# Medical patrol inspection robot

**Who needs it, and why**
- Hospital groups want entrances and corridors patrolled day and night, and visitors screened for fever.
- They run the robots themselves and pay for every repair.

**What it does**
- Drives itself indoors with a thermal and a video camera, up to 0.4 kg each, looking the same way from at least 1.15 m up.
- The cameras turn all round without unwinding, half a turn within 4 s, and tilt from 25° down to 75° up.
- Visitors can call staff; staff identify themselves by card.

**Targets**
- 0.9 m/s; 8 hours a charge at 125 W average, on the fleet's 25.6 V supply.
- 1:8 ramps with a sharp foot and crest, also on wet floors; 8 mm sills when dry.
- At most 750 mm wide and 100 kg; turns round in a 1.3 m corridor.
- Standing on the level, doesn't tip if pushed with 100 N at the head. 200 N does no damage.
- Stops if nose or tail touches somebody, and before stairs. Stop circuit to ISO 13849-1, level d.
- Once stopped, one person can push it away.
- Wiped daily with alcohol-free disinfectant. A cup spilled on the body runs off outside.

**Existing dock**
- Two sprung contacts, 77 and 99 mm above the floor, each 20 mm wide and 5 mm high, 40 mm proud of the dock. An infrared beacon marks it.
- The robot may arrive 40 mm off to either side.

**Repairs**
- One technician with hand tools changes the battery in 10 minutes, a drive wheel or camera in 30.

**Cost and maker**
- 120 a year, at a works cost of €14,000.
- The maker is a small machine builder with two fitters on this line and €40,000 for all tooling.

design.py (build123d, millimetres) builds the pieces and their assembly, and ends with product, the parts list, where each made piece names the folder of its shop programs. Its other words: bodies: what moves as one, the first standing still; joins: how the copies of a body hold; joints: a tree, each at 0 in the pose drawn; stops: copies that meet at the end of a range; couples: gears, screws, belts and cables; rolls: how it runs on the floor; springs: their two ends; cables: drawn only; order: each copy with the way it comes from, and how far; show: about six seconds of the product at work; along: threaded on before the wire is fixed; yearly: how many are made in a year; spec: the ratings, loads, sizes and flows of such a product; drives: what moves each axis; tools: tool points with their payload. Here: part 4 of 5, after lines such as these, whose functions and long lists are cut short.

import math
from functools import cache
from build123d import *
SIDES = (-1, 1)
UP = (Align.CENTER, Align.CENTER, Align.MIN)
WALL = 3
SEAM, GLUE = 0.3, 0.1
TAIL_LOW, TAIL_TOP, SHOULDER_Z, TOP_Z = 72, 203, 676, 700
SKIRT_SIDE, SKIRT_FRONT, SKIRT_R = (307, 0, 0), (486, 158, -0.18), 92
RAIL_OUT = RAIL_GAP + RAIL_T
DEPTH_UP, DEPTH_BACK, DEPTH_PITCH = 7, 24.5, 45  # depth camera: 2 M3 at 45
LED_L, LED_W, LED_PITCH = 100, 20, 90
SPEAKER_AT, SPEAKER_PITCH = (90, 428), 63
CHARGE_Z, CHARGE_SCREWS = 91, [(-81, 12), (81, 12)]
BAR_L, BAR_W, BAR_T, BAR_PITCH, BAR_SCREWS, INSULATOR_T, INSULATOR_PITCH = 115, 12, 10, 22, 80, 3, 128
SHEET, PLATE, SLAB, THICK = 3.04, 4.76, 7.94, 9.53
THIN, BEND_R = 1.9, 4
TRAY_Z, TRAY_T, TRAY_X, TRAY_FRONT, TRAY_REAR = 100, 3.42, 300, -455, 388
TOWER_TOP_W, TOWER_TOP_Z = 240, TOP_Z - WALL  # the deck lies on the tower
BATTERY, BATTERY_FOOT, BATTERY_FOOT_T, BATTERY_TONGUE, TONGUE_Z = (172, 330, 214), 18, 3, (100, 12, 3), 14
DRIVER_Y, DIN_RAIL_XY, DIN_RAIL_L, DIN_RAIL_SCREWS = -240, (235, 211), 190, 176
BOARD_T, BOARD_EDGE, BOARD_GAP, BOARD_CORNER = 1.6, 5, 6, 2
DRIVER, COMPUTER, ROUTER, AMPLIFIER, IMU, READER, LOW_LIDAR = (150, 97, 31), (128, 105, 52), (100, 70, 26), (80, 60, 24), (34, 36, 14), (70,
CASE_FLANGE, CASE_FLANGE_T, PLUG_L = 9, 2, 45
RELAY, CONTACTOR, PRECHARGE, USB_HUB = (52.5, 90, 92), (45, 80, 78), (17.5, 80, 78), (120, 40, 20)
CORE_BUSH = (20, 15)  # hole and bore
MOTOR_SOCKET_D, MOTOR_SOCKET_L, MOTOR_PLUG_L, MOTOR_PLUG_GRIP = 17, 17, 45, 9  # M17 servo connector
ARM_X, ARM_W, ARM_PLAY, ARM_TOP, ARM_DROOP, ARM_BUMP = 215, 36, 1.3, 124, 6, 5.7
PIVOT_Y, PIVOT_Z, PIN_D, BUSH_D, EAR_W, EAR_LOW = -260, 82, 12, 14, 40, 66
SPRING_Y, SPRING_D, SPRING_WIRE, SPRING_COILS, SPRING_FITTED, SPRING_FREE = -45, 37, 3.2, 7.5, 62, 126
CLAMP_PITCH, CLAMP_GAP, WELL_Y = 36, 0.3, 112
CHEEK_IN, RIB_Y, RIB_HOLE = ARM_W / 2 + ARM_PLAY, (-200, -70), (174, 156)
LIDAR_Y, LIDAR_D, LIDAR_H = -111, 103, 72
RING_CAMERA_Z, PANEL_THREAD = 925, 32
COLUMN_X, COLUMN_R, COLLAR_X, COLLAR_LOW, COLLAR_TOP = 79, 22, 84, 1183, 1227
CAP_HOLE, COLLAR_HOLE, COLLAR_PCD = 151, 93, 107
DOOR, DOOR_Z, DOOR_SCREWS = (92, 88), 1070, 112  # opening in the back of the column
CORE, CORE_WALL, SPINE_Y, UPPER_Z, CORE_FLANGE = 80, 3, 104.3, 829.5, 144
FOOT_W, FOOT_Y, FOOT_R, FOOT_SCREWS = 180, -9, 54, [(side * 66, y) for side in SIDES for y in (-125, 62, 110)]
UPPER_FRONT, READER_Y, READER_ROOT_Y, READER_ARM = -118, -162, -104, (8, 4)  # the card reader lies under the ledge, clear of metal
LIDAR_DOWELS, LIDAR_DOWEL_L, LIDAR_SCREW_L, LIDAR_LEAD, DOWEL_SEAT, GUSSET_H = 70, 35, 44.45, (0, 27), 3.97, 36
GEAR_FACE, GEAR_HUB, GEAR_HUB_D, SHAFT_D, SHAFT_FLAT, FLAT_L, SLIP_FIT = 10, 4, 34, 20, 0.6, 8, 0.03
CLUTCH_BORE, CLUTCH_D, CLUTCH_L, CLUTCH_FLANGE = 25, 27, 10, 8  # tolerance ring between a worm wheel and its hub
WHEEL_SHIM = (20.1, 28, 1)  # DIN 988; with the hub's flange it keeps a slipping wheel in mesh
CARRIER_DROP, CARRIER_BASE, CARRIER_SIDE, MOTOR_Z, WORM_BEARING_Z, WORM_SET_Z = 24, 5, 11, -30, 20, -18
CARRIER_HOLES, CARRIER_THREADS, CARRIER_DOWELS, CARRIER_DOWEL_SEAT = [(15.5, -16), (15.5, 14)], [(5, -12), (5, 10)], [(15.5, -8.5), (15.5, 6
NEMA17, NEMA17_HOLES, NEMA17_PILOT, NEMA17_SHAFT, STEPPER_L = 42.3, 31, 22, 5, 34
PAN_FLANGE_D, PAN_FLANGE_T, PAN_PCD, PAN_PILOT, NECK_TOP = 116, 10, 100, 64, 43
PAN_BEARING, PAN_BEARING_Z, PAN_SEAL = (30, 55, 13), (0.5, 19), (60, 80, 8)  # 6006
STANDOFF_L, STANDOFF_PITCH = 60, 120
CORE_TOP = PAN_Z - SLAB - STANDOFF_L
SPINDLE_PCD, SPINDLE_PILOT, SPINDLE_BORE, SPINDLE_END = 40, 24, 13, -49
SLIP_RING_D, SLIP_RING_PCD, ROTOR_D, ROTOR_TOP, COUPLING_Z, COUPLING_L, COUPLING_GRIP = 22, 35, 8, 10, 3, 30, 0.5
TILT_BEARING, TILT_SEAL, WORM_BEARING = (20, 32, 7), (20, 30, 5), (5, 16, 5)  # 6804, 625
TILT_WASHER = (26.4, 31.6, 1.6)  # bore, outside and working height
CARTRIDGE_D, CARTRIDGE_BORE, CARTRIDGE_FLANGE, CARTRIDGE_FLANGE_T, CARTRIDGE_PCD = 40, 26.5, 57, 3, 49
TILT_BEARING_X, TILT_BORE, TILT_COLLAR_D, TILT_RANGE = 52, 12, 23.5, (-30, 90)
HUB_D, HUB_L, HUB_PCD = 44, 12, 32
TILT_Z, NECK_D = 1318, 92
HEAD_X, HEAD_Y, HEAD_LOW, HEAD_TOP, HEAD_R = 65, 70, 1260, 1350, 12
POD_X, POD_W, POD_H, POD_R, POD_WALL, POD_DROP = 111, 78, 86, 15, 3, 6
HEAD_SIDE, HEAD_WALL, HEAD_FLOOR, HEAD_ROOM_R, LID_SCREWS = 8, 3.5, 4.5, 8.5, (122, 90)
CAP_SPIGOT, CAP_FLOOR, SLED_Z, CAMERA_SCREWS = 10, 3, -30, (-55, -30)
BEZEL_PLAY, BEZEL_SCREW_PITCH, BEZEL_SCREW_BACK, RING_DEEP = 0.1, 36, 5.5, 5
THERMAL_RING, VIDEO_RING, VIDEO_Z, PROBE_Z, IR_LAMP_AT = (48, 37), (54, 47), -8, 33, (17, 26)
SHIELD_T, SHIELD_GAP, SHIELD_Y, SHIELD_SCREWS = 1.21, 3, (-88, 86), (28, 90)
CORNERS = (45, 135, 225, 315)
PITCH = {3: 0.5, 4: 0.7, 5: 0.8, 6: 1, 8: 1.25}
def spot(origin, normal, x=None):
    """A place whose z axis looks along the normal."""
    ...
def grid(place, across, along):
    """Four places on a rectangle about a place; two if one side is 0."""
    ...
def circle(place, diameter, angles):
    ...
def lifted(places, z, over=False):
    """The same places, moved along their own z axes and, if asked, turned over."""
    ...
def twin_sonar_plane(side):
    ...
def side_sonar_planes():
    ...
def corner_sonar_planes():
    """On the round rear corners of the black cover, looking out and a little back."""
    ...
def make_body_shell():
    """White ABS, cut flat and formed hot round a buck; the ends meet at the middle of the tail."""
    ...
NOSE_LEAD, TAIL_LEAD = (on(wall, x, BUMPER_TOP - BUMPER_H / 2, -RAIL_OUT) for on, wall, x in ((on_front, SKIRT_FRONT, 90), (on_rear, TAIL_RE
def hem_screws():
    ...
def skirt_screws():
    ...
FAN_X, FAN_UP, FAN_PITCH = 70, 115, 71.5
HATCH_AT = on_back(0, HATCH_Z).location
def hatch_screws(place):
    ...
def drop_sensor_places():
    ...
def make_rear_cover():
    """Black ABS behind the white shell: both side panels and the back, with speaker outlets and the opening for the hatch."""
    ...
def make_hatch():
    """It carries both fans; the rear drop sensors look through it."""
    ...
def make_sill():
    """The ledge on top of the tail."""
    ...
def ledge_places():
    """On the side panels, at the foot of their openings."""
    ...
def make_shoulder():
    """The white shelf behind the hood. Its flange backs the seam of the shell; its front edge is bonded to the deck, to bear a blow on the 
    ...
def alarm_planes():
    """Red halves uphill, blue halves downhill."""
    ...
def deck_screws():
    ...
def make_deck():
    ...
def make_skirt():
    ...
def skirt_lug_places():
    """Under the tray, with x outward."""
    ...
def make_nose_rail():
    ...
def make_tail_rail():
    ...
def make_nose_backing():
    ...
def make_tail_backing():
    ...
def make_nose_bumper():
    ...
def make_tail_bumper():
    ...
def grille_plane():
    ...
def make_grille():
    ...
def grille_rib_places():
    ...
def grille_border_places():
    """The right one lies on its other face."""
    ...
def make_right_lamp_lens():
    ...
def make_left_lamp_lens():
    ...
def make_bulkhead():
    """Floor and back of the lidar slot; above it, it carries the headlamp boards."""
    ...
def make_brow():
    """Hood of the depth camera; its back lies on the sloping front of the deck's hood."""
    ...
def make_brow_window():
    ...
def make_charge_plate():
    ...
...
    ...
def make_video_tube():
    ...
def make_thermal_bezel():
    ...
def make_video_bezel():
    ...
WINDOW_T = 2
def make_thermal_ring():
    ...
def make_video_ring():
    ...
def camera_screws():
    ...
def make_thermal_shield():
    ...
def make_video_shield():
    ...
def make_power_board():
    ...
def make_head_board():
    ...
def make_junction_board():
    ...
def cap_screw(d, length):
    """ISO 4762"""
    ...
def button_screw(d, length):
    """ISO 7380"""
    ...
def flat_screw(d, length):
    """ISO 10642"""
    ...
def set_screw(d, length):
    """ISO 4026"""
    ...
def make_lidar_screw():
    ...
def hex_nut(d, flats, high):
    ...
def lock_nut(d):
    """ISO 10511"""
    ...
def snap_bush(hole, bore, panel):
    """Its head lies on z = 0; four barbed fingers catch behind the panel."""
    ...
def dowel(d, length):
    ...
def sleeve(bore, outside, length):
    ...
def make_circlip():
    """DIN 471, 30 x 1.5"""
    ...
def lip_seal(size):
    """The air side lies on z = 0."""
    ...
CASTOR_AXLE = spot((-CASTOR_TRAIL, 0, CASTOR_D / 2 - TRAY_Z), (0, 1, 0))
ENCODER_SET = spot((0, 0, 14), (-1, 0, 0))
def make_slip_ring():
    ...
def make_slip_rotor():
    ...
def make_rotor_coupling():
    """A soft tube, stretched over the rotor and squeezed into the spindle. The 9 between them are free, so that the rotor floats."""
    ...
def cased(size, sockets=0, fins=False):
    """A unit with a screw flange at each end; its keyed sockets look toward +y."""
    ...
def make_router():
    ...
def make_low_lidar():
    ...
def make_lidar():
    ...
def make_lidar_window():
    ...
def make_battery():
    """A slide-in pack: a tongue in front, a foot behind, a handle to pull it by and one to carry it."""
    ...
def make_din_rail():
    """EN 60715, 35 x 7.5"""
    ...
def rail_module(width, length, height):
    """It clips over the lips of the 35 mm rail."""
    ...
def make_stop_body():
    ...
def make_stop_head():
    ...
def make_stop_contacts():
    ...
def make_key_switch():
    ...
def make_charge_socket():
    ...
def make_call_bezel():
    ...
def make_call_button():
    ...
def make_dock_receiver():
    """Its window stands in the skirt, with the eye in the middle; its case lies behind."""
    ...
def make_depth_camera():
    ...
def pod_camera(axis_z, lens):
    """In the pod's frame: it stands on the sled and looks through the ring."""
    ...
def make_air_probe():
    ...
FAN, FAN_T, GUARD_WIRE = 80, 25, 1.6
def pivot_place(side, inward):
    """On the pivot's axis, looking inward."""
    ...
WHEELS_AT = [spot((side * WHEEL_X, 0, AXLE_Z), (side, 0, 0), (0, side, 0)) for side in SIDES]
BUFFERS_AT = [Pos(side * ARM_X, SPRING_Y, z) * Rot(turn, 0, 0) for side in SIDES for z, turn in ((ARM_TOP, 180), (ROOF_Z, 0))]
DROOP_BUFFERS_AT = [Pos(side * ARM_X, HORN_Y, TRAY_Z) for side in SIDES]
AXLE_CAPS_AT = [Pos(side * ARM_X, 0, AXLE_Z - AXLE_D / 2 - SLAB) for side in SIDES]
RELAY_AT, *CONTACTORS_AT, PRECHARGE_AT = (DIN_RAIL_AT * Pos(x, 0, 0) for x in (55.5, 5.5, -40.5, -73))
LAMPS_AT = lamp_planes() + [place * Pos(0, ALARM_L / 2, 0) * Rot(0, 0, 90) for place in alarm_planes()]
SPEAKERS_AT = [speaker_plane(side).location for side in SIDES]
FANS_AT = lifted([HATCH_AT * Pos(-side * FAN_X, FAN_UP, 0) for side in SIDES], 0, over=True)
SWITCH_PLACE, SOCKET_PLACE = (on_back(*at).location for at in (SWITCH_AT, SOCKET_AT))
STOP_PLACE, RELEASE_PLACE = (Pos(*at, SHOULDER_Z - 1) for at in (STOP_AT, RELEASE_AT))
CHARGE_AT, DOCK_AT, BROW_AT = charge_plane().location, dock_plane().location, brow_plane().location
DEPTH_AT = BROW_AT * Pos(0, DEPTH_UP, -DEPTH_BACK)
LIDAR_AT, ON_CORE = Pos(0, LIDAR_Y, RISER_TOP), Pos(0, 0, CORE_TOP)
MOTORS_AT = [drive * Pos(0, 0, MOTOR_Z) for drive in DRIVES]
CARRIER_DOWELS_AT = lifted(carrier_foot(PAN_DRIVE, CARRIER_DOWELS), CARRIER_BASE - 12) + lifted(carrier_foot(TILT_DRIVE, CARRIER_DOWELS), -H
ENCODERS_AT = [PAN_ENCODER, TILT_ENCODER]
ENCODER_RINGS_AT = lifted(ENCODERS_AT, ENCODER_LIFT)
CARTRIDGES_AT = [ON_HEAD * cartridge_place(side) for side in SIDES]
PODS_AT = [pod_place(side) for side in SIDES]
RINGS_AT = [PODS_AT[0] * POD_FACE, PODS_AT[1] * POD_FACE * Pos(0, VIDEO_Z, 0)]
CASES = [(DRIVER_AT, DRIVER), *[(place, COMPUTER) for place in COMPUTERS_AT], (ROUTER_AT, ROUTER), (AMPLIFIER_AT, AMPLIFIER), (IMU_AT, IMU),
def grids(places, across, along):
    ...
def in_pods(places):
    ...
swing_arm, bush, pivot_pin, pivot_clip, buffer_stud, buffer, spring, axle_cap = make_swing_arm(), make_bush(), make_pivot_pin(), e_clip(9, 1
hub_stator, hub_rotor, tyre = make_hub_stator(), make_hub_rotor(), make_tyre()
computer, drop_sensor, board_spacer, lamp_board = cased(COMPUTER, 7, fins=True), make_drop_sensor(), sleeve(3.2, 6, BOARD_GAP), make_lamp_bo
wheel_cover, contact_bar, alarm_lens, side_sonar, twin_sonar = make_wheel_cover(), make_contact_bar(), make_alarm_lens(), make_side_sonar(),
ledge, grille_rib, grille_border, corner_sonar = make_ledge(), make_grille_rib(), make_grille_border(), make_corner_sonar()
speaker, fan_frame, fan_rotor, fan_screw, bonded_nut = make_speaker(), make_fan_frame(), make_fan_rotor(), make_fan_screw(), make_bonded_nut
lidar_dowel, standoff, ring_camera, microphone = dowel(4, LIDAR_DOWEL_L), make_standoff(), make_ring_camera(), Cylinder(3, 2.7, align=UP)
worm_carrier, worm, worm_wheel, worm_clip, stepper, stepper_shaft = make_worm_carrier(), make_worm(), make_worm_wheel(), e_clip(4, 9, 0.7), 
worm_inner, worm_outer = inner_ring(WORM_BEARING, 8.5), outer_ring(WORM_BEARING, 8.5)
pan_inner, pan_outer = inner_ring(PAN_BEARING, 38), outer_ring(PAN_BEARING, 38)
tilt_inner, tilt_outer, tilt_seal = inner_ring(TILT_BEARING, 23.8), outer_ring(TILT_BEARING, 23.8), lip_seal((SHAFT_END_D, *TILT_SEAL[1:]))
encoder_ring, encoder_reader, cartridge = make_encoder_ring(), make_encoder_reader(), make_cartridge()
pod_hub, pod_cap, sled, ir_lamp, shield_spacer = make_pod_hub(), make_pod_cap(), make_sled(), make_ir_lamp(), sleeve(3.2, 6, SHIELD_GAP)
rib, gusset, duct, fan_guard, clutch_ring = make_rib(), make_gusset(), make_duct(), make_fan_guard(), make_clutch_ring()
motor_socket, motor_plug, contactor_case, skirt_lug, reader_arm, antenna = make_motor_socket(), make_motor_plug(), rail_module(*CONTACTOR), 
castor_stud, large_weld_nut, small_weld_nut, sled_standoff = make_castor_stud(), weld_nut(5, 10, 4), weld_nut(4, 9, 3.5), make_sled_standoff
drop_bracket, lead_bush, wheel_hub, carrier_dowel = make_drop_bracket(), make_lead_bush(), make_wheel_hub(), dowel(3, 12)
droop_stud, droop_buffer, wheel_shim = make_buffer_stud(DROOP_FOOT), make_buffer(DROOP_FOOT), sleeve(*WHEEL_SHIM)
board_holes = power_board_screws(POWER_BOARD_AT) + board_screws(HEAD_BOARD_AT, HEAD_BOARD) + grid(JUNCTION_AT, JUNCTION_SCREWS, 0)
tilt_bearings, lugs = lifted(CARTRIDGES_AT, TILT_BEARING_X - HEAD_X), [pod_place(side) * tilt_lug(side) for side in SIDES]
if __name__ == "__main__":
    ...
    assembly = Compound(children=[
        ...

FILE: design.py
        *[pivot_place(side, CHEEK_IN + PLATE - PIN_GRIP - 1.125) * Rot(0, 0, 90) * pivot_clip for side in SIDES],  # Pivot clip
        *[place * buffer_stud for place in BUFFERS_AT],  # Buffer stud
        *[place * buffer for place in BUFFERS_AT],  # Buffer
        *[place * lock_nut(6) for place in lifted(BUFFERS_AT[1::2], PLATE)],  # Buffer nut
        *[place * droop_stud for place in DROOP_BUFFERS_AT],  # Droop buffer stud
        *[place * droop_buffer for place in DROOP_BUFFERS_AT],  # Droop buffer
        *[place * lock_nut(8) for place in lifted(DROOP_BUFFERS_AT, TRAY_T)],  # Droop buffer nut
        *[Pos(side * ARM_X, SPRING_Y, ARM_TOP) * spring for side in SIDES],  # Spring
        *[place * hub_stator for place in WHEELS_AT],  # Hub stator
        *[place * hub_rotor for place in WHEELS_AT],  # Hub rotor
        *[place * tyre for place in WHEELS_AT],  # Tyre
        *[place * axle_cap for place in AXLE_CAPS_AT],  # Axle cap
        *[place * cap_screw(8, 25) for place in lifted(grids(AXLE_CAPS_AT, 0, CLAMP_PITCH), 0, over=True)],  # Axle screw

        BATTERY_AT * make_battery(),  # Battery-1
        *[place * cap_screw(5, 10) for place in lifted(battery_bolts(), BATTERY_FOOT_T)],  # Battery bolt
        Location() * make_shelf(),  # Shelf-1
        *[place * flat_screw(5, 10) for place in shelf_screws()],  # Shelf screw
        DRIVER_AT * cased(DRIVER, 6, fins=True),  # Wheel driver-1
        *[place * computer for place in COMPUTERS_AT],  # Computer
        ROUTER_AT * make_router(),  # Router-1
        AMPLIFIER_AT * cased(AMPLIFIER, 3),  # Amplifier-1
        IMU_AT * cased(IMU),  # Inertial sensor-1
        LOW_LIDAR_AT * make_low_lidar(),  # Low lidar-1
        READER_AT * cased(READER),  # Card reader-1
        USB_HUB_AT * cased(USB_HUB, 7),  # USB hub-1
        *[screw * cap_screw(3, 6) for place, size in CASES for screw in lifted(case_screws(place, size), CASE_FLANGE_T)],  # Case screw
        DIN_RAIL_AT * make_din_rail(),  # Relay rail-1
        *[place * button_screw(4, 8) for place in lifted(grid(DIN_RAIL_AT, DIN_RAIL_SCREWS, 0), 1)],  # Relay rail screw
        RELAY_AT * rail_module(*RELAY),  # Safety relay-1
        *[place * contactor_case for place in CONTACTORS_AT],  # Contactor
        PRECHARGE_AT * rail_module(*PRECHARGE),  # Precharge resistor-1
        *[place * lead_bush for place in lifted([NOSE_LEAD, TAIL_LEAD], -RAIL_OUT - WALL - TRAY_T)],  # Lead bush
        POWER_BOARD_AT * Pos(0, 0, BOARD_GAP) * make_power_board(),  # Power board-1
        HEAD_BOARD_AT * Pos(0, 0, BOARD_GAP) * make_head_board(),  # Head board-1
        JUNCTION_AT * Pos(0, 0, BOARD_GAP) * make_junction_board(),  # Junction board-1
        *[place * board_spacer for place in board_holes],  # Board spacer
        *[place * cap_screw(3, 12) for place in lifted(board_holes, BOARD_GAP + BOARD_T)],  # Board screw
        *[place * drop_sensor for place in drop_sensor_places()],  # Drop sensor
        *[place * hex_nut(18, 24, 4) for z in (-4, SHEET) for place in lifted(drop_sensor_places(), z)],  # Drop sensor nut

        Location() * make_skirt(),  # Skirt-1
        *[spot((side * (SKIRT_SIDE[0] + GLUE), 0, 0), (side, 0, 0), (0, side, 0)) * wheel_cover for side in SIDES],  # Wheel cover
        *[plane.location * button_screw(4, 10) for plane in skirt_screws()],  # Skirt screw
        *[place * skirt_lug for place in skirt_lug_places()],  # Skirt lug
        *[place * button_screw(4, 12) for place in lifted(skirt_lug_places(), -SHEET, over=True)],  # Skirt lug screw
        CHARGE_AT * make_charge_plate(),  # Charge plate-1
        *[CHARGE_AT * Pos(*at, SHEET) * button_screw(4, 12) for at in CHARGE_SCREWS],  # Charge plate screw
        *[CHARGE_AT * Pos(*at, -WALL) * Rot(180, 0, 0) * lock_nut(4) for at in CHARGE_SCREWS],  # Charge plate nut
        CHARGE_AT * Pos(0, 0, SHEET) * make_insulator(),  # Insulator-1
        *[place * button_screw(3, 6) for place in lifted(grid(CHARGE_AT, INSULATOR_PITCH, 0), SHEET + INSULATOR_T)],  # Insulator screw
        *[place * contact_bar for place in lifted(grid(CHARGE_AT, 0, BAR_PITCH), SHEET + INSULATOR_T)],  # Contact bar
        *[place * button_screw(4, 8) for place in lifted(grid(CHARGE_AT, BAR_SCREWS, BAR_PITCH), SHEET, over=True)],  # Bar screw
        DOCK_AT * make_dock_receiver(),  # Dock receiver-1

        Location() * make_body_shell(),  # Body shell-1
        Location() * make_rear_cover(),  # Rear cover-1
        Location() * make_sill(),  # Sill-1
        *[place * ledge for place in ledge_places()],  # Ledge
        Location() * make_shoulder(),  # Shoulder-1
        Location() * make_bulkhead(),  # Bulkhead-1
        grille_plane().location * make_grille(),  # Grille-1
        *[place * grille_rib for place in grille_rib_places()],  # Grille rib
        *[place * grille_border for place in grille_border_places()],  # Grille border
        Location() * make_right_lamp_lens(),  # Right lamp lens-1
        Location() * make_left_lamp_lens(),  # Left lamp lens-1
        Location() * make_deck(),  # Deck-1
        BROW_AT * make_brow(),  # Brow-1
        BROW_AT * Pos(0, 0, -2) * make_brow_window(),  # Brow window-1
        DEPTH_AT * make_depth_camera(),  # Depth camera-1
        *[place * button_screw(3, 6) for place in lifted(grid(DEPTH_AT, DEPTH_PITCH, 0), -3, over=True)],  # Depth camera screw
        *[place * alarm_lens for place in lifted(alarm_planes()[:2], GLUE)],  # Red alarm lens
        *[place * alarm_lens for place in lifted(alarm_planes()[2:], GLUE)],  # Blue alarm lens
        *[place * lamp_board for place in LAMPS_AT],  # Lamp board
        *[place * button_screw(3, 10) for place in lifted(grids(LAMPS_AT, LED_PITCH, 0), BOARD_T)],  # Lamp screw
        *[place * lock_nut(3) for place in lifted(grids(LAMPS_AT, LED_PITCH, 0), -WALL, over=True)],  # Lamp nut
        *[plane.location * side_sonar for plane in side_sonar_planes()],  # Side sonar
        *[twin_sonar_plane(side).location * twin_sonar for side in SIDES],  # Twin sonar
        *[plane.location * corner_sonar for plane in corner_sonar_planes()],  # Corner sonar
        *[place * speaker for place in SPEAKERS_AT],  # Speaker
        *[place * button_screw(3, 14) for place in lifted(grids(SPEAKERS_AT, SPEAKER_PITCH, SPEAKER_PITCH), WALL)],  # Speaker screw
        *[place * lock_nut(3) for place in lifted(grids(SPEAKERS_AT, SPEAKER_PITCH, SPEAKER_PITCH), -6, over=True)],  # Speaker nut
        *[place * fan_frame for place in FANS_AT],  # Fan frame
        *[place * fan_rotor for place in FANS_AT],  # Fan rotor
        *[place * fan_guard for place in lifted(FANS_AT, FAN_T)],  # Fan guard
        *[place * fan_screw for z, over in ((-WALL, True), (FAN_T + GUARD_WIRE, False)) for place in lifted(grids(FANS_AT, FAN_PITCH, FAN_PITCH), z, over)],  # Fan screw
        HATCH_AT * make_hatch(),  # Hatch-1
        *[place * bonded_nut for place in lifted(hatch_screws(HATCH_AT) + grid(DOOR_AT, 0, DOOR_SCREWS), -WALL, over=True)],  # Hatch nut
        *[place * button_screw(4, 12) for place in lifted(hatch_screws(HATCH_AT) + grid(DOOR_AT, 0, DOOR_SCREWS), WALL)],  # Hatch screw
        SWITCH_PLACE * make_key_switch(),  # Key switch-1
        SWITCH_PLACE * Pos(0, 0, -WALL - 5) * hex_nut(22, 27, 5),  # Key switch nut-1
        RELEASE_PLACE * make_key_switch(),  # Brake release-1
        RELEASE_PLACE * Pos(0, 0, -WALL - 5) * hex_nut(22, 27, 5),  # Brake release nut-1
        SOCKET_PLACE * Pos(0, 0, -WALL) * make_charge_socket(),  # Charge socket-1
        SOCKET_PLACE * hex_nut(20, 23, 2),  # Charge socket nut-1
        STOP_PLACE * make_stop_body(),  # Stop body-1
        STOP_PLACE * make_stop_head(),  # Stop head-1
        STOP_PLACE * Pos(0, 0, -WALL - 6) * sleeve(22, 29, 6),  # Stop nut-1
        STOP_PLACE * make_stop_contacts(),  # Stop contacts-1
        *[plane.location * button_screw(5, 12) for plane in deck_screws() + hem_screws()],  # Cover screw
        Location() * make_nose_rail(),  # Nose rail-1
        Location() * make_tail_rail(),  # Tail rail-1
        Location() * make_nose_backing(),  # Nose backing-1
        Location() * make_tail_backing(),  # Tail backing-1
        *[plane.location * button_screw(5, 16) for plane in RAIL_SCREWS],  # Rail screw
        Location() * make_nose_bumper(),  # Nose bumper-1
        Location() * make_tail_bumper(),  # Tail bumper-1

        Pos(0, 0, TOP_Z) * make_deck_gasket(),  # Deck gasket-1
        Pos(0, 0, TOWER_TOP_Z) * make_foot_plate(),  # Foot plate-1
        Pos(0, SPINE_Y, FOOT_TOP) * make_spine(),  # Spine-1
        Pos(0, 0, UPPER_Z) * make_upper_plate(),  # Upper plate-1
        Pos(0, 0, UPPER_TOP) * make_core(),  # Core-1
        *[side_view(x) * Pos(0, UPPER_TOP, 0) * gusset for x in (-CORE / 2 - PLATE, CORE / 2)],  # Gusset
        *[place * reader_arm for place in READER_ARMS_AT],  # Reader arm
        *[place * cap_screw(3, 10) for place in lifted(READER_ARMS_AT, READER_ARM[1])],  # Reader arm screw
        *[place * cap_screw(3, 6) for place in lifted(case_screws(READER_AT, READER), 0, over=True)],  # Card reader screw
        CORE_LEAD * snap_bush(*CORE_BUSH, CORE_WALL),  # Core bush-1
        Pos(0, 0, CORE_TOP - SLAB) * make_core_flange(),  # Core flange-1
        *[Pos(x, y, FOOT_TOP) * cap_screw(6, 16) for x, y in FOOT_SCREWS],  # Mast screw
        Pos(0, LIDAR_Y, FOOT_TOP) * make_riser(),  # Riser-1
        *[place * lidar_dowel for place in grid(Pos(0, LIDAR_Y, (FOOT_TOP + RISER_TOP - LIDAR_DOWEL_L) / 2), LIDAR_DOWELS, 0)],  # Lidar dowel
        LIDAR_AT * make_lidar(),  # Lidar-1
        LIDAR_AT * make_lidar_window(),  # Lidar window-1
        Pos(0, LIDAR_Y, TOWER_TOP_Z - 1.6) * sleeve(6.4, 12, 1.6),  # Lidar washer-1
        Pos(0, LIDAR_Y, TOWER_TOP_Z - 1.6) * Rot(180, 0, 0) * make_lidar_screw(),  # Lidar screw-1
        Location() * make_right_notch_cover(),  # Right notch cover-1
        Location() * make_left_notch_cover(),  # Left notch cover-1
        *[plane.location * button_screw(3, 8) for side in SIDES for plane in notch_screws(side)],  # Notch screw
        Location() * make_camera_band(),  # Camera band-1
        *[plane.location * ring_camera for plane in ring_camera_planes()],  # Ring camera
        *[place * antenna for place in antenna_places()],  # Antenna
        *[place * hex_nut(PANEL_THREAD, 36, 4) for place in lifted(ring_camera_planes() + [call_plane()], -WALL, over=True)],  # Panel nut
        Location() * make_ring_cap(),  # Ring cap-1
        Location() * make_column_cover(),  # Column cover-1
        DOOR_AT * make_column_door(),  # Column door-1
        call_plane().location * make_call_bezel(),  # Call bezel-1
        call_plane().location * make_call_button(),  # Call button-1
        *[place * microphone for place in lifted(mic_planes(WALL), 0, over=True)],  # Microphone
        Location() * make_collar(),  # Collar-1
        *[place * button_screw(3, 10) for place in circle(Pos(0, 0, COLLAR_TOP), COLLAR_PCD, (0, 90, 180, 270))],  # Collar screw

        ON_CORE * make_slip_ring(),  # Slip ring-1
        ON_CORE * make_slip_rotor(),  # Slip rotor-1
        ON_CORE * Pos(0, 0, COUPLING_Z) * make_rotor_coupling(),  # Rotor coupling-1
        *[place * cap_screw(3, 8) for place in circle(ON_CORE * Pos(0, 0, 2.4), SLIP_RING_PCD, (0, 120, 240))],  # Slip ring screw
        *[place * standoff for place in grid(ON_CORE, STANDOFF_PITCH, STANDOFF_PITCH)],  # Standoff
        ON_PAN * make_pan_plate(),  # Pan plate-1
        *[place * cap_screw(6, 16) for place in grid(ON_PAN, STANDOFF_PITCH, STANDOFF_PITCH)],  # Pan plate screw
        ON_PAN * make_pan_housing(),  # Pan housing-1
        *[ON_PAN * place * flat_screw(6, 16) for place in pan_bolts()],  # Neck screw
        *[ON_PAN * Pos(0, 0, z) * pan_inner for z in PAN_BEARING_Z],  # Pan inner ring
        *[ON_PAN * Pos(0, 0, z) * pan_outer for z in PAN_BEARING_Z],  # Pan outer ring
        ON_PAN * Pos(0, 0, NECK_TOP) * Rot(180, 0, 0) * lip_seal(PAN_SEAL),  # Pan seal-1
        ON_PAN * make_spindle(),  # Spindle-1
        ON_PAN * Pos(0, 0, CLIP_Z + 1.5) * sleeve(30.3, 37.5, 1.1),  # Wave washer-1
        ON_PAN * Pos(0, 0, CLIP_Z) * make_circlip(),  # Circlip-1
        ON_HEAD * Pos(-SPINDLE_PCD / 2, 0, -8) * dowel(4, 12),  # Head dowel-1

        *[drive * worm_carrier for drive in DRIVES],  # Worm carrier
        *[drive * worm for drive in DRIVES],  # Worm
        *[drive * Pos(0, 0, WORM_BEARING_Z) * worm_inner for drive in DRIVES],  # Worm inner ring
        *[drive * Pos(0, 0, WORM_BEARING_Z) * worm_outer for drive in DRIVES],  # Worm outer ring
        *[drive * Pos(0, 0, WORM_END + 0.025) * worm_clip for drive in DRIVES],  # Worm clip
        *[drive * spot((0, 2 + 4, WORM_SET_Z), (0, 1, 0)) * set_screw(3, 4) for drive in DRIVES],  # Worm set screw
        *[place * stepper for place in MOTORS_AT],  # Stepper
        *[place * stepper_shaft for place in MOTORS_AT],  # Stepper shaft
        *[place * cap_screw(3, 8) for place in lifted(grids(MOTORS_AT, NEMA17_HOLES, NEMA17_HOLES), 5)],  # Stepper screw
        *[place * cap_screw(4, 12) for place in lifted(carrier_foot(PAN_DRIVE, CARRIER_HOLES), CARRIER_BASE)],  # Pan carrier screw
        *[place * flat_screw(4, 12) for place in lifted(carrier_foot(TILT_DRIVE, CARRIER_THREADS), -HEAD_SIDE, over=True)],  # Tilt carrier screw
        *[gear_place(drive) * worm_wheel for drive in DRIVES],  # Worm wheel
        *[gear_place(drive) * Pos(0, 0, GEAR_END - CLUTCH_L) * clutch_ring for drive in DRIVES],  # Clutch ring
        *[gear_place(drive) * wheel_hub for drive in DRIVES],  # Wheel hub
        *[gear_place(drive) * Pos(0, 0, -GEAR_FACE / 2 - WHEEL_SHIM[2]) * wheel_shim for drive in DRIVES],  # Wheel shim
        *[gear_place(drive) * WHEEL_HUB_SET * Pos(0, 0, SHAFT_D / 2 - SHAFT_FLAT + 6) * set_screw(4, 6) for drive in DRIVES],  # Wheel set screw
        *[place * carrier_dowel for place in CARRIER_DOWELS_AT],  # Carrier dowel
        *[place * encoder_ring for place in ENCODER_RINGS_AT],  # Encoder ring
        *[place * ENCODER_SET * Pos(0, 0, SHAFT_D / 2 + 5) * set_screw(3, 5) for place in ENCODER_RINGS_AT],  # Encoder set screw
        *[place * encoder_reader for place in ENCODERS_AT],  # Encoder reader
        *[place * flat_screw(3, 16) for place in lifted(reader_screws(PAN_ENCODER), -SLAB, over=True)],  # Reader screw
        *[place * flat_screw(3, 20) for place in lifted(reader_screws(TILT_ENCODER), -HEAD_SIDE - READER_PAD, over=True)],  # Tilt reader screw

        ON_HEAD * make_head_housing(),  # Head housing-1
        *[place * cap_screw(4, 12) for place in spindle_screws(ON_HEAD * Pos(0, 0, HEAD_FLOOR))],  # Head screw
        Pos(0, 0, HEAD_TOP) * make_head_lid(),  # Head lid-1
        *[place * flat_screw(3, 10) for place in grid(Pos(0, 0, HEAD_TOP), *LID_SCREWS)],  # Lid screw
        *[place * cartridge for place in CARTRIDGES_AT],  # Cartridge
        *[screw * button_screw(4, 10) for place in CARTRIDGES_AT for screw in lifted(cartridge_screws(place), CARTRIDGE_FLANGE_T)],  # Cartridge screw
        *[ON_HEAD * place * cap_screw(5, 6) for side in SIDES for place in tilt_stops(side)],  # Tilt stop screw

        *[place * tilt_inner for place in tilt_bearings],  # Tilt inner ring
        *[place * tilt_outer for place in tilt_bearings],  # Tilt outer ring
        tilt_bearings[0] * Pos(0, 0, TILT_BEARING[2]) * sleeve(*TILT_WASHER),  # Tilt washer-1
        tilt_bearings[1] * Pos(0, 0, TILT_BEARING[2]) * sleeve(*TILT_WASHER),  # Tilt shim-1
        *[place * tilt_seal for place in lifted(CARTRIDGES_AT, CARTRIDGE_FLANGE_T, over=True)],  # Tilt seal
        TILT_SHAFT_AT * make_tilt_shaft(),  # Tilt shaft-1
        *[place * cap_screw(5, 10) for place in lugs],  # Tilt lug screw
        *[place * lock_nut(5) for place in lifted(lugs, -POD_WALL, over=True)],  # Tilt lug nut

        *[hub_place(side) * pod_hub for side in SIDES],  # Pod hub
        *[place * button_screw(4, 12) for side in SIDES for place in lifted(circle(hub_place(side), HUB_PCD, CORNERS), -POD_WALL, over=True)],  # Hub screw
        *[hub_place(side) * HUB_SET * Pos(0, 0, SHAFT_D / 2 - SHAFT_FLAT + 12) * set_screw(5, 12) for side in SIDES],  # Hub set screw
        PODS_AT[0] * make_thermal_tube(),  # Thermal tube-1
        PODS_AT[1] * make_video_tube(),  # Video tube-1
        PODS_AT[0] * POD_FACE * make_thermal_bezel(),  # Thermal bezel-1
        PODS_AT[1] * POD_FACE * make_video_bezel(),  # Video bezel-1
        *[place * flat_screw(3, 8) for place in in_pods(bezel_screws())],  # Bezel screw
        RINGS_AT[0] * make_thermal_ring(),  # Thermal ring-1
        RINGS_AT[1] * make_video_ring(),  # Video ring-1
        RINGS_AT[0] * Pos(0, 0, -RING_DEEP) * Cylinder(THERMAL_RING[1] / 2 + 1, WINDOW_T, align=UP),  # Thermal window-1
        RINGS_AT[1] * Pos(0, 0, -RING_DEEP) * Cylinder(VIDEO_RING[1] / 2 + 1, WINDOW_T, align=UP),  # Video window-1
        PODS_AT[0] * POD_FACE * Pos(0, PROBE_Z, 0) * make_air_probe(),  # Air probe-1
        *[PODS_AT[1] * POD_FACE * Pos(side * IR_LAMP_AT[0], IR_LAMP_AT[1], 0) * ir_lamp for side in SIDES],  # Infrared lamp
        *[pod * POD_BACK * pod_cap for pod in PODS_AT],  # Pod cap
        *[place * flat_screw(3, 8) for place in in_pods(cap_screws())],  # Cap screw
        *[pod * sled for pod in PODS_AT],  # Sled
        *[place * sled_standoff for place in in_pods(lifted(sled_feet(), -SLED_Z - POD_H / 2))],  # Sled standoff
        *[place * flat_screw(3, 10) for place in in_pods(sled_feet())],  # Sled foot screw
        PODS_AT[0] * pod_camera(0, 34),  # Thermal camera-1
        PODS_AT[1] * pod_camera(VIDEO_Z, 42),  # Video camera-1
        *[place * cap_screw(3, 6) for place in in_pods(camera_screws())],  # Camera screw
        PODS_AT[0] * make_thermal_shield(),  # Thermal shield-1
        PODS_AT[1] * make_video_shield(),  # Video shield-1
        *[place * shield_spacer for place in in_pods(shield_screws())],  # Shield spacer
        *[place * button_screw(3, 8) for place in in_pods(lifted(shield_screws(), SHIELD_GAP + SHIELD_T))],  # Shield screw
    ])


# ================================================================ The product
def made(name, material, finish, folder=None):
    return {name: {"folder": folder or name.lower().replace(" ", "_"), "material": material, "finish": finish}}


def bought(name, what, finish=None, material=None, grams=None, threads=None, **more):
    facts = {"bought": what, "finish": finish, "material": material, "grams": grams, "threads": threads, **more}
    return {name: {key: value for key, value in facts.items() if value is not None}}


def thread(d, start, end, male=False, pitch=None):
    return {"male": male, "d": d, "pitch": pitch or PITCH[d], "from": list(start), "to": list(end)}


def axial(d, low, high, male=False, pitch=None):
    return [thread(d, (0, 0, low), (0, 0, high), male, pitch)]


def xyz(place, *offset):
    return [round(v, 3) for v in (place * Pos(*offset) if offset else place).position]


def normal(place, way=1):
    """Where a place's z axis looks."""
    return [round(way * v, 5) for v in (place if isinstance(place, Plane) else Plane(place)).z_dir]


def n(name, first, last=None):
    """The names of copies first to last, or of the first so many."""
    return [f"{name}-{k}" for k in (range(first, last + 1) if last else range(1, first + 1))]


def each(k, *names):
    return [f"{name}-{k}" for name in names]


def nth(k, name, count):
    """The k-th set of so many copies."""
    return n(name, (k - 1) * count + 1, k * count)


STEEL, ALU, SOFT_ALU = "mild steel S235", "aluminium 6061-T6", "aluminium 5052-H32"
WHITE, BLACK, SMOKED, POWDER = "white plastic", "black plastic", "#76819a plastic", "white paint"
CASTOR = "swivel castor, top plate 77 x 67, 75 x 25 rubber, 60 kg"
HUB_MOTOR = "hub servo motor 200 x 50, 24 V 200 W, 7 N m, with encoder and spring brake"
STEPPER = "NEMA 17 stepper motor, 34 long, 0.26 N m, 1.3 A, with D shaft 5"
ENCODER = "magnetic encoder ring and reader 41, bore 20, 5 V, open-collector A, B and index"
SLIP_RING = "capsule slip ring 22 mm, 12 ways 2 A and gigabit Ethernet"
STOP = "emergency stop button for a 22 mm hole, red head, twist release, 3 NC contacts"
LIDAR = "16-line lidar 103 x 72, 12 V 8 W, Ethernet"
BUFFER = "rubber foot with stud 25 x 20, M6 x 18, 26 kg"
DROOP_BUFFER = "rubber foot with stud 40 x 20, M8 x 23, 75 kg"
AXIAL_FAN = "axial fan 80 x 80 x 25, 12 V, 64 m3/h"
CALL = "lit intercom call button 56 mm, M32, 5 V"
KEY_SWITCH = "panel key switch 22 mm, maintained, 1 NO, 10 A"
RELEASE = "panel key switch 22 mm, spring return, key free only at rest, 1 NO + 1 NC, 3 A"
MOTOR_SOCKET = "M17 servo panel socket, rear mounting, 3 power contacts 20 A and 8 signal contacts"
SOCKET = "GX aviation connector, 20 mm panel socket, 2 female contacts, 10 A"
# Every screw in a tapped hole or plain nut gets a threadlocker that suits plastics; those that bear on a cover are only snugged.
FASTENERS = {
    "ISO4762 M3x6": ["Case screw", "Card reader screw", "Camera screw"], "ISO4762 M3x8": ["Slip ring screw", "Stepper screw"], "ISO4762 M3x10": ["Reader arm screw"],
    "ISO4762 M3x12": ["Board screw"], "ISO4762 M4x12": ["Pan carrier screw", "Head screw"],
    "ISO4762 M5x6": ["Tilt stop screw"], "ISO4762 M5x10": ["Tilt lug screw", "Battery bolt"], "ISO4762 M6x16": ["Mast screw", "Pan plate screw"], "ISO4762 M8x25": ["Axle screw"], "ISO4762 M8x30": ["Beam screw"],
    "ISO7380 M3x5": ["Duct screw"], "ISO7380 M3x6": ["Depth camera screw", "Insulator screw", "Floor screw"], "ISO7380 M3x8": ["Shield screw", "Notch screw"], "ISO7380 M3x10": ["Collar screw", "Lamp screw"], "ISO7380 M3x14": ["Speaker screw"],
    "ISO7380 M4x8": ["Relay rail screw", "Bar screw"], "ISO7380 M4x10": ["Cartridge screw", "Skirt screw"], "ISO7380 M4x12": ["Charge plate screw", "Hatch screw", "Hub screw", "Skirt lug screw"],
    "ISO7380 M5x12": ["Cover screw"], "ISO7380 M5x16": ["Rail screw"],
    "ISO10642 M3x8": ["Cap screw", "Bezel screw"], "ISO10642 M3x10": ["Lid screw", "Sled foot screw"], "ISO10642 M3x16": ["Reader screw"], "ISO10642 M3x20": ["Tilt reader screw"],
    "ISO10642 M4x12": ["Tilt carrier screw"], "ISO10642 M5x10": ["Shelf screw"], "ISO10642 M6x16": ["Neck screw"],
    "ISO4026 M3x4": ["Worm set screw"], "ISO4026 M3x5": ["Encoder set screw"], "ISO4026 M4x6": ["Wheel set screw"], "ISO4026 M5x12": ["Hub set screw"], "TAPPING 5.5x13": ["Fan screw"],
    "ISO10511 M3": ["Lamp nut", "Speaker nut"], "ISO10511 M4": ["Charge plate nut"], "ISO10511 M5": ["Tilt lug nut"], "ISO10511 M6": ["Buffer nut"], "ISO10511 M8": ["Castor nut", "Droop buffer nut"], "ISO7089 M6": ["Lidar washer"],
    "STANDOFF M3x10": ["Sled standoff"], "ISO2338 3x12": ["Carrier dowel"], "ISO2338 4x12": ["Head dowel"], "ISO2338 4x35": ["Lidar dowel"], "DIN6799 9": ["Pivot clip"], "DIN6799 4": ["Worm clip"],
    "BEARING 625": ["Worm inner ring", "Worm outer ring"], "BEARING 6804": ["Tilt inner ring", "Tilt outer ring"],
}
KINDS = [
    *[made(name, STEEL, "black paint") for name in ("Tray", "Base rail", "Post", "Top plate", "Bearer", "Outrigger", "Guard", "Lidar bracket", "Battery slide", "Drop bracket", "Cheek", "Spring roof", "Rib")],
    made("Swing arm", ALU, "aluminium"), made("Axle cap", STEEL, "zinc steel"), made("Pivot pin", "stainless steel 303", "stainless steel"), made("Spring", "spring steel", "blackened steel"), made("Shelf", SOFT_ALU, "aluminium"),
    made("Cross beam", ALU, "black paint"), made("Floor cover", SOFT_ALU, "aluminium"), made("Skirt lug", SOFT_ALU, "aluminium"), made("Deck gasket", "foam", "black rubber"), made("Reader arm", "acetal (POM)", "grey plastic"),
    *[made(name, "FR4", "green plastic") for name in ("Power board", "Head board", "Junction board")], made("Lamp board", "FR4", WHITE),
    *[made(name, "ABS", WHITE) for name in ("Body shell", "Sill", "Ledge", "Shoulder", "Bulkhead", "Right notch cover", "Left notch cover", "Ring cap", "Column cover", "Column door", "Collar")],
    *[made(name, "ABS", BLACK) for name in ("Skirt", "Wheel cover", "Rear cover", "Hatch", "Grille", "Grille rib", "Grille border", "Deck", "Nose backing", "Tail backing")],
    made("Brow", "PA12", "black paint"), made("Brow window", "acrylic", BLACK), made("Camera band", "acrylic", BLACK), made("Insulator", "acetal (POM)", "grey plastic"),
    made("Right lamp lens", "acrylic", SMOKED), made("Left lamp lens", "acrylic", SMOKED), made("Red alarm lens", "PC", "#6e2024 plastic", "alarm_lens"), made("Blue alarm lens", "PC", "#2f3380 plastic", "alarm_lens"),
    made("Charge plate", "stainless steel 304", "stainless steel"), made("Contact bar", "copper", "nickel"), made("Nose rail", SOFT_ALU, "aluminium"), made("Tail rail", SOFT_ALU, "aluminium"),
    *[made(name, ALU, "aluminium") for name in ("Foot plate", "Spine", "Upper plate", "Gusset", "Core", "Core flange", "Riser", "Pan plate", "Worm carrier", "Cartridge", "Pod hub", "Thermal ring", "Video ring")],
    *[made(name, ALU, POWDER) for name in ("Pan housing", "Head housing", "Pod cap")], made("Head lid", SOFT_ALU, POWDER), made("Sled", SOFT_ALU, "aluminium"),
    *[made(f"{pod} {part}", material, finish) for pod in ("Thermal", "Video") for part, material, finish in (("tube", "aluminium 6063-T6", POWDER), ("bezel", SOFT_ALU, "black paint"), ("shield", SOFT_ALU, POWDER))],
    made("Spindle", "steel C45", "nickel"), made("Tilt shaft", "steel C45", "nickel"), made("Wheel hub", "steel C45", "blackened steel"), made("Worm", "case-hardening steel 16MnCr5", "steel"), made("Worm wheel", "phosphor bronze", "bronze"),

    *[bought(name, standard) for standard, names in FASTENERS.items() for name in names],
    bought("Lidar screw", "socket cap screw 1/4-20 x 1 3/4", "blackened steel", "steel", 13, axial(6.35, 0, -LIDAR_SCREW_L, True, 1.27)),
    bought("Circlip", "shaft circlip DIN 471 30 x 1.5, groove 28.6 x 1.6", "blackened steel", "spring steel", 3.2, flexible=True),
    bought("Wave washer", "wave spring washer 30.3 x 37.5, free height 2.5", "blackened steel", "spring steel", 1.5, flexible=True),
    bought("Tilt washer", "wave spring washer for a 32 bore, 31.6 x 26.4 x 0.4, free height 3, 50 N", "steel", "spring steel", 0.7, flexible=True),
    bought("Tilt shim", "bearing shim ring 26.4 x 31.6 x 1.6", "steel", "steel", 3), bought("Wheel shim", "shim ring 20 x 28 x 1, steel, DIN 988", "steel", "steel", 2.4),
    bought("Pan inner ring", "ball bearing 6006-2Z C3, 30 x 55 x 13", "steel", "bearing steel", 38), bought("Pan outer ring", "ball bearing 6006-2Z C3, 30 x 55 x 13", "steel", "bearing steel", 78),
    bought("Pan seal", "rotary shaft seal 60 x 80 x 8, type A, nbr", "black rubber", "rubber", 39), bought("Tilt seal", "rotary shaft seal 20 x 30 x 5, type A, nbr", "black rubber", "rubber", 4),
    bought("Pivot bush", "flanged plain bush 12 x 14 x 12, flange 20, plastic", "dark grey plastic", "filled pa6 with solid lubricant", 1),
    bought("Buffer stud", BUFFER, "zinc steel", "zinc steel", 10, axial(6, 0, 18, True)), bought("Buffer", BUFFER, "black rubber", "rubber", 9),
    bought("Droop buffer stud", DROOP_BUFFER, "zinc steel", "zinc steel", 25, axial(8, 0, 23, True)), bought("Droop buffer", DROOP_BUFFER, "black rubber", "rubber", 23),
    bought("Standoff", "male-female hexagon standoff M6 x 60 + 10, 10 across flats, brass", "brass", "brass", 43, axial(6, 0, -10, True) + axial(6, STANDOFF_L, STANDOFF_L - 14)),
    bought("Board spacer", "aluminium spacer for M3, 6 x 6", "aluminium", "aluminium", 0.3), bought("Shield spacer", "aluminium spacer for M3, 6 x 3", "aluminium", "aluminium", 0.2),
    bought("Rotor coupling", "silicone tube 7.5 x 13.5, 30 long", "light grey rubber", "silicone", 3), bought("Castor stud", "weld screw M8 x 16", "steel", "mild steel", 9, axial(8, 0, -16, True)),
    bought("Large weld nut", "hexagon weld nut DIN 929 M5", "black paint", "mild steel", 1.7, axial(5, -0.7, 4)), bought("Small weld nut", "hexagon weld nut DIN 929 M4", "black paint", "mild steel", 1.1, axial(4, -0.7, 3.5)),
    bought("Clutch ring", "tolerance ring 25 x 27 x 10, slips at 4 N m", "stainless steel", "stainless spring steel 301", 1.8),
    bought("Motor socket", MOTOR_SOCKET, "nickel", "zinc", 30, axial(MOTOR_SOCKET_D, 0, MOTOR_SOCKET_L, True, 1)), bought("Motor socket nut", MOTOR_SOCKET, "nickel", "zinc", 3, axial(MOTOR_SOCKET_D, 0, 3, pitch=1)),
    bought("Motor plug", "M17 servo cable plug with cord grip, 3 power contacts 20 A and 8 signal contacts", "nickel", "zinc", 50, axial(MOTOR_SOCKET_D, 0, MOTOR_PLUG_GRIP, pitch=1)),
    bought("Antenna", "adhesive dipole antenna 80 x 20, 2.4 and 5 GHz, with coaxial lead and RP-SMA plug", BLACK, "PET", 3),
    bought("Core bush", "snap bush for a 20 hole, bore 15, nylon", BLACK, "pa6", 1),
    bought("Duct", "slotted wiring duct 25 x 40 x 480", "grey plastic", "PVC", 100), bought("Fan guard", "wire finger guard for an 80 mm fan", "chrome", "steel", 16),
    bought("USB hub", "self-powered USB 3 hub with five ports of 0.9 A, supply 10 to 30 V", "black paint", "aluminium", 120),
    bought("Lead bush", "snap bush for a 6.6 hole, bore 4, nylon", BLACK, "pa6", 0.2),
    bought("Hatch nut", "bonding nut M4 on a 22 mm plate", "zinc steel", "zinc steel", 4, axial(4, 0, 5)),
    bought("Panel nut", "panel nut M32 x 1.5, nylon", BLACK, "pa6", 3, axial(PANEL_THREAD, 0, 4, pitch=1.5)), bought("Drop sensor nut", "panel nut M18 x 1", "nickel", "brass", 8, axial(18, 0, 4, pitch=1)),
    bought("Castor plate", CASTOR, "zinc steel", "zinc steel", 153), bought("Castor fork", CASTOR, "blackened steel", "zinc steel", 194), bought("Castor wheel", CASTOR, "black rubber", "rubber", 92),
    bought("Hub stator", HUB_MOTOR, "steel", "steel", 2300), bought("Hub rotor", HUB_MOTOR, "black paint", "aluminium", 1400), bought("Tyre", HUB_MOTOR, "black rubber", "rubber", 480),
    bought("Stepper", STEPPER, "black paint", "laminated steel", 216, [thread(3, xyz(hole), xyz(hole, 0, 0, -4.5)) for hole in grid(Location(), NEMA17_HOLES, NEMA17_HOLES)]),
    bought("Stepper shaft", STEPPER, "ground steel", "stainless steel 303", 4),
    bought("Encoder ring", ENCODER, "blackened steel", "steel", 95, [thread(3, xyz(ENCODER_SET, 0, 0, 15), xyz(ENCODER_SET, 0, 0, 10))]),
    bought("Encoder reader", ENCODER, "zinc", "zinc", 36, [thread(3, xyz(hole), xyz(hole, 0, 0, 10)) for hole in reader_screws(Location())]),
    bought("Slip ring", SLIP_RING, BLACK, "pa6", 30), bought("Slip rotor", SLIP_RING, "brass", "brass", 15),
    bought("Battery", "slide-in LiFePO4 battery 25.6 V 50 Ah, with handles, protection board, thermistor, charge counter and low-charge contact, 60 A, CAN", "dark grey paint", "steel", 13500),
    bought("Wheel driver", "dual servo driver 24 V, 2 x 15 A, 30 A peak, CAN, brake outputs with release input, enable input, two limit inputs", "black paint", "aluminium", 450),
    bought("Computer", "fanless computer 12 V 25 W", "dark grey paint", "aluminium", 1000), bought("Router", "Wi-Fi router with Ethernet switch and two RP-SMA antenna jacks, 12 V 5 W", "grey paint", "steel", 260),
    bought("Amplifier", "audio amplifier and USB sound card 12 to 32 V, 2 x 10 W", "black paint", "aluminium", 140), bought("Inertial sensor", "inertial sensor, USB 5 V", "aluminium", "aluminium", 35),
    bought("Card reader", "contactless ID card reader, USB 5 V", BLACK, "ABS", 30), bought("Low lidar", "scanning lidar 60 x 60, 12 V 4 W, Ethernet", BLACK, "PC", 210),
    bought("Lidar", LIDAR, "aluminium", "aluminium", 770, axial(6.35, 0, 8, pitch=1.27)), bought("Lidar window", LIDAR, BLACK, "PC", 60),
    bought("Relay rail", "top-hat rail EN 60715, 35 x 7.5 x 190", "zinc steel", "zinc steel", 66),
    bought("Safety relay", "configurable safety relay 18 to 30 V, inputs for 2 NC contacts, two 8.2 kOhm switch edges, 5 sensors and 2 mirror contacts, three timed safety outputs, rail clip", "yellow plastic", "pa6", 320),
    bought("Contactor", "DC contactor 50 A with mirror contact, wide-range coil 18 to 36 V, rail clip", "grey plastic", "pa6", 330),
    bought("Precharge resistor", "pulse-proof wirewound resistor 22 Ohm 10 W with thermal fuse, rail clip", "grey plastic", "pa6", 70),
    bought("Drop sensor", "laser time-of-flight distance switch M18, range 1 m, 10 to 30 V", "nickel", "brass", 40, axial(18, -14, 36, True, 1)),
    bought("Dock receiver", "infrared receiver for a docking beacon, 5 V, RS-485", BLACK, "PC", 10),
    bought("Side sonar", "ultrasonic sensor 24 mm, 5 V", WHITE, "ABS", 18), bought("Twin sonar", "twin ultrasonic sensor, 5 V", WHITE, "ABS", 30), bought("Corner sonar", "ultrasonic sensor 18 mm, 5 V", BLACK, "ABS", 12),
    bought("Depth camera", "stereo depth camera, USB 5 V", "aluminium", "aluminium", 75, [thread(3, xyz(hole), xyz(hole, 0, 0, 4)) for hole in grid(Location(), DEPTH_PITCH, 0)]),
    bought("Ring camera", "flush wide-angle camera 60 mm, M32, USB 5 V", BLACK, "PC", 55, axial(PANEL_THREAD, 0, -30, True, 1.5)),
    bought("Call bezel", CALL, "stainless steel", "stainless steel", 70, axial(PANEL_THREAD, 0, -14, True, 1.5)), bought("Call button", CALL, WHITE, "PC", 4),
    bought("Microphone", "electret microphone 6 x 2.7 with leads, -42 dB", BLACK, "aluminium", 0.3),
    bought("Speaker", "full-range loudspeaker 78 x 78 x 34 with gasket, 4 ohm, 10 W", "black paint", "steel", 180),
    bought("Fan frame", AXIAL_FAN, BLACK, "pbt, glass-filled", 44), bought("Fan rotor", AXIAL_FAN, "dark grey plastic", "pbt, glass-filled", 30),
    bought("Key switch", KEY_SWITCH, "chrome", "zinc", 56, axial(22, 0, -16, True, 1.5)), bought("Key switch nut", KEY_SWITCH, "grey plastic", "pa6", 3, axial(22, 0, 5, pitch=1.5)),
    bought("Brake release", RELEASE, "chrome", "zinc", 60, axial(22, 0, -16, True, 1.5)), bought("Brake release nut", RELEASE, "grey plastic", "pa6", 3, axial(22, 0, 5, pitch=1.5)),
    bought("Charge socket", SOCKET, "nickel", "zinc", 18, axial(20, 0, 13, True, 1)), bought("Charge socket nut", SOCKET, "nickel", "zinc", 2, axial(20, 0, 2, pitch=1)),
    bought("Stop body", STOP, BLACK, "pa6", 14, axial(22, -13, -0.5, True, 1.5)), bought("Stop head", STOP, "red plastic", "pa6", 9),
    bought("Stop nut", STOP, "grey plastic", "pa6", 4, axial(22, 0, 6, pitch=1.5)), bought("Stop contacts", STOP, "grey plastic", "pa6", 38),
    bought("Nose bumper", "rubber safety edge 28 x 22, 880 long, two-wire, 8.2 kOhm end resistor, 24 V", "black rubber", "rubber", 380), bought("Tail bumper", "rubber safety edge 28 x 22, 830 long, two-wire, 8.2 kOhm end resistor, 24 V", "black rubber", "rubber", 360),
    bought("Thermal window", "germanium window 39 x 2, coated", "dark grey plastic", "glass", 13), bought("Video window", "glass window 49 x 2, coated", "clear", "glass", 9),
    bought("Air probe", "air temperature probe 5 mm, NTC 10k", "dark grey plastic", "pa6", 1), bought("Infrared lamp", "infrared panel lamp 10 mm, 12 V 1 W", "light grey plastic", "PC", 2),
    *[bought(name, what, "black paint", "aluminium", grams, [thread(3, xyz(hole, 0, 0, -THIN), xyz(hole, 0, 0, -THIN - 5.5)) for hole in camera_screws()])
      for name, what, grams in (("Thermal camera", "thermal camera core 384 x 288, 12 V 2 W, Ethernet", 150), ("Video camera", "block camera 1080p, 12 V 4 W, Ethernet", 190))],
]

HANDS = {1: "right", 2: "left"}
WORM_AXES = {1: "pan", 2: "tilt"}


def worm_unit(k):
    """The parts of a worm drive that don't turn."""
    return each(k, "Worm carrier", "Worm outer ring", "Stepper", "Encoder reader") + nth(k, "Carrier dowel", 2) + nth(k, "Stepper screw", 4)


def on_shaft(k):
    return each(k, "Worm wheel", "Clutch ring", "Wheel hub", "Wheel shim", "Wheel set screw", "Encoder ring", "Encoder set screw")


BODIES = {
    "frame": ["Tray-1"],
    "arms": ["Cross beam-1"] + n("Beam screw", 4) + n("Pivot bush", 4) + n("Axle screw", 4) + [copy for k in HANDS for copy in each(k, "Swing arm", "Axle cap", "Hub stator") + each(2 * k - 1, "Buffer", "Buffer stud")],
    **{f"{hand} wheel": each(k, "Hub rotor", "Tyre") for k, hand in HANDS.items()},
    **{f"castor {part} {k}": [f"Castor {part}-{k}"] for k in range(1, 5) for part in ("fork", "wheel")},
    "head": each(1, "Spindle", "Wave washer", "Circlip", "Rotor coupling", "Slip rotor", "Head dowel", "Head housing", "Head lid", "Junction board", "Tilt washer", "Tilt shim") + on_shaft(1) + worm_unit(2) + n("Pan inner ring", 2) + n("Head screw", 4) + n("Lid screw", 4)
    + n("Cartridge", 2) + n("Cartridge screw", 6) + n("Tilt stop screw", 4) + n("Tilt outer ring", 2) + n("Tilt seal", 2) + n("Tilt carrier screw", 2) + n("Tilt reader screw", 2) + n("Board spacer", 10, 11) + n("Board screw", 10, 11),
    "pods": each(1, "Tilt shaft", "Air probe", *[f"{pod} {part}" for pod in ("Thermal", "Video") for part in ("tube", "bezel", "ring", "window", "camera", "shield")]) + on_shaft(2)
    + [copy for name, count in (("Tilt inner ring", 2), ("Pod hub", 2), ("Hub screw", 8), ("Hub set screw", 2), ("Infrared lamp", 2), ("Pod cap", 2), ("Cap screw", 4), ("Sled", 2), ("Bezel screw", 4), ("Camera screw", 4),
                                ("Sled standoff", 4), ("Sled foot screw", 4), ("Shield spacer", 8), ("Shield screw", 8), ("Tilt lug screw", 2), ("Tilt lug nut", 2)) for copy in n(name, count)],
    **{f"{axis} worm": each(k, "Worm", "Worm inner ring", "Worm clip", "Worm set screw", "Stepper shaft") for k, axis in WORM_AXES.items()},
    "stop button": ["Stop head-1"],
}


def joined(how, one, others):
    return [[other, one, how] for other in others]


JOINS = [
    # MIG fillet welds in the steel frame, TIG in the aluminium mast
    *joined("weld", "Tray-1", n("Base rail", 2) + n("Post", 4) + n("Guard", 4) + n("Cheek", 4) + n("Drop bracket", 4) + ["Lidar bracket-1"]), *joined("weld", "Battery slide-1", n("Post", 4)),
    *joined("weld", "Top plate-1", n("Post", 4)), *joined("weld", "Outrigger-1", ["Post-1", "Post-3"]),
    *[join for k in HANDS for join in joined("weld", f"Bearer-{k}", nth(k, "Post", 2)) + joined("weld", f"Spring roof-{k}", nth(k, "Cheek", 2))],
    *[[rib, piece, "weld"] for k, cheek in zip(HANDS, (2, 3)) for rib in nth(k, "Rib", 2) for piece in (f"Base rail-{k}", f"Cheek-{cheek}", "Tray-1")],
    *joined("weld", "Spine-1", ["Foot plate-1", "Upper plate-1"]), *joined("weld", "Core-1", ["Upper plate-1", "Core flange-1"] + n("Gusset", 2)), *joined("weld", "Upper plate-1", n("Gusset", 2)),
    # Nuts and studs are projection-welded
    *joined("weld", "Tray-1", n("Castor stud", 16) + n("Large weld nut", 12) + n("Small weld nut", 8)), *joined("weld", "Outrigger-1", n("Large weld nut", 13, 14)),
    *joined("weld", "Battery slide-1", n("Large weld nut", 15, 16)),
    # Covers are bonded with methacrylate; lenses, windows and sensors with polyurethane sealant, which is cut to change a lamp board or camera
    ["Shoulder-1", "Deck-1", "glue"],
    *joined("glue", "Body shell-1", each(1, "Rear cover", "Sill", "Shoulder", "Bulkhead", "Grille", "Right lamp lens", "Left lamp lens", "Deck") + n("Side sonar", 4) + n("Twin sonar", 2)),
    *joined("glue", "Skirt-1", n("Wheel cover", 2) + n("Skirt lug", 4) + ["Dock receiver-1"]),
    *joined("glue", "Rear cover-1", n("Hatch nut", 6) + n("Ledge", 2) + n("Corner sonar", 2)), *joined("glue", "Grille-1", n("Grille rib", 6) + n("Grille border", 2)),
    *joined("glue", "Deck-1", ["Brow-1"] + n("Red alarm lens", 2) + n("Blue alarm lens", 2)), ["Brow window-1", "Brow-1", "glue"],
    ["Nose bumper-1", "Nose rail-1", "snap"], ["Tail bumper-1", "Tail rail-1", "snap"],
    *joined("glue", "Camera band-1", n("Antenna", 2)), *joined("glue", "Ring cap-1", ["Camera band-1", "Column cover-1"]), *joined("glue", "Column cover-1", ["Collar-1"] + n("Microphone", 4) + n("Hatch nut", 7, 8)),
    *[[f"{pod} {a}-1", f"{pod} {b}-1", "glue"] for pod in ("Thermal", "Video") for a, b in (("ring", "bezel"), ("window", "ring"))],
    ["Air probe-1", "Thermal bezel-1", "glue"], *joined("glue", "Video bezel-1", n("Infrared lamp", 2)),
    *joined("press", "Tray-1", n("Lead bush", 2)),
    ["Core bush-1", "Core-1", "snap"],
    *joined("clamp", "Relay rail-1", ["Safety relay-1", "Precharge resistor-1"] + n("Contactor", 2)), *[[f"Axle cap-{k}", f"Hub stator-{k}", "clamp"] for k in HANDS],
    # Bushes, seals and clinch standoffs are sold oversize for their seats, and are drawn as fitted
    *joined("press", "Rotor coupling-1", ["Slip rotor-1", "Spindle-1"]), *[join for k in HANDS for join in joined("press", f"Sled-{k}", nth(k, "Sled standoff", 2))],
    *[join for k in HANDS for join in joined("press", f"Swing arm-{k}", nth(k, "Pivot bush", 2)) + joined("press", f"Cartridge-{k}", [f"Tilt seal-{k}"])],
    *[[f"Worm outer ring-{k}", f"Worm carrier-{k}", "glue"] for k in WORM_AXES], *joined("press", "Riser-1", n("Lidar dowel", 2)),
    *[join for k in WORM_AXES for join in joined("press", f"Worm carrier-{k}", nth(k, "Carrier dowel", 2))],
    *joined("press", "Pan housing-1", n("Pan outer ring", 2) + ["Pan seal-1"]), ["Pan inner ring-2", "Spindle-1", "glue"], ["Head dowel-1", "Spindle-1", "press"], *joined("press", "Tilt shaft-1", n("Tilt inner ring", 2)),
    *[join for k in WORM_AXES for join in joined("press", f"Clutch ring-{k}", each(k, "Worm wheel", "Wheel hub"))],
]


def hinge(name, on, moves, at, axis, **more):
    return {"name": name, "type": "hinge", "on": on, "moves": moves, "at": list(at), "axis": list(axis), **more}


JOINTS = [
    hinge("suspension", "frame", "arms", (ARM_X, PIVOT_Y, PIVOT_Z), (1, 0, 0), range=[-ARM_DROOP, ARM_BUMP]),
    *[hinge(f"{hand} wheel", "arms", f"{hand} wheel", xyz(place), (1, 0, 0)) for place, hand in zip(WHEELS_AT, HANDS.values())],
    *[joint for k, place in enumerate(castor_places(), 1) for joint in (hinge(f"swivel {k}", "frame", f"castor fork {k}", xyz(place), (0, 0, 1)),
                                                                        hinge(f"castor {k}", f"castor fork {k}", f"castor wheel {k}", xyz(place * CASTOR_AXLE), (1, 0, 0)))],
    hinge("pan", "frame", "head", xyz(ON_PAN), (0, 0, 1)),
    hinge("tilt", "head", "pods", (0, 0, TILT_Z), (-1, 0, 0), range=list(TILT_RANGE)),
    hinge("pan worm", "frame", "pan worm", xyz(PAN_DRIVE), normal(PAN_DRIVE)), hinge("tilt worm", "head", "tilt worm", xyz(TILT_DRIVE), normal(TILT_DRIVE)),
    {"name": "stop button", "type": "slide", "on": "frame", "moves": "stop button", "at": xyz(STOP_PLACE), "axis": [0, 0, -1], "range": [0, 5], "holds_by": ["Stop head-1", "Stop body-1"]},
]

# ---- Order of assembly
TOP, BELOW, FRONT, REAR = (0, 0, 1), (0, 0, -1), (0, -1, 0), (0, 1, 0)


def put(copies, way=None, travel=40):
    step = {"put": [copies] if isinstance(copies, str) else list(copies)}
    return {**step, "from": list(way), "travel": travel} if way else step


def led(copies, *moves):
    return {"put": [copies] if isinstance(copies, str) else list(copies), "path": [list(move) for move in moves]}


def group(name, *steps):
    return {"group": name, "steps": list(steps)}


def singly(name, places, way=1, travel=40, first=1):
    """Each copy comes along the z axis of its own place."""
    return [put(f"{name}-{k}", normal(place, way), travel) for k, place in enumerate(places, first)]


def sets(name, count, places, way=1, travel=40):
    return [put(nth(k, name, count), normal(place, way), travel) for k, place in enumerate(places, 1)]


def suspension(k, side):
    inward, buffers = (-side, 0, 0), [each(j, "Buffer stud", "Buffer") for j in (2 * k - 1, 2 * k)]
    return [put(each(k, "Droop buffer stud", "Droop buffer"), BELOW), put(buffers[1], BELOW, 130), put(each(k, "Droop buffer nut", "Buffer nut"), TOP),
            led(f"Motor socket-{k}", (0, -25, 0), (0, 0, 80)), put(f"Motor socket nut-{k}", REAR),
            group(f"arm {k}", put(f"Swing arm-{k}"), put(f"Pivot bush-{2 * k - 1}", (-1, 0, 0), 20), put(f"Pivot bush-{2 * k}", (1, 0, 0), 20), put(buffers[0], TOP), put(f"Spring-{k}", TOP)),
            put(f"@arm {k}", BELOW, 200), put(f"Pivot pin-{k}", inward, 80), put(f"Pivot clip-{k}", BELOW, 90),
            put(each(k, "Hub stator", "Hub rotor", "Tyre"), BELOW, 220), put(f"Axle cap-{k}", BELOW, 100), put(nth(k, "Axle screw", 2), BELOW, 100), put(f"Motor plug-{k}", REAR)]


def worm_drive(k):
    drive = DRIVES[k - 1]
    return group(f"{WORM_AXES[k]} drive", put(f"Worm carrier-{k}"), put(each(k, "Worm outer ring", "Worm inner ring"), normal(drive), 20), put(f"Worm-{k}", normal(drive, -1), 70),
                 put(f"Worm clip-{k}", normal(drive * Rot(0, -90, 0)), 30), put(each(k, "Stepper", "Stepper shaft"), normal(drive, -1)), put(nth(k, "Stepper screw", 4), normal(drive), 70),
                 put(f"Worm set screw-{k}", normal(drive * Rot(-90, 0, 0))))


def geared(k):
    way = normal(gear_place(DRIVES[k - 1]))
    return group(f"{WORM_AXES[k]} wheel", put(f"Worm wheel-{k}"), put(f"Clutch ring-{k}", way, 20), put(f"Wheel hub-{k}", way, 20))
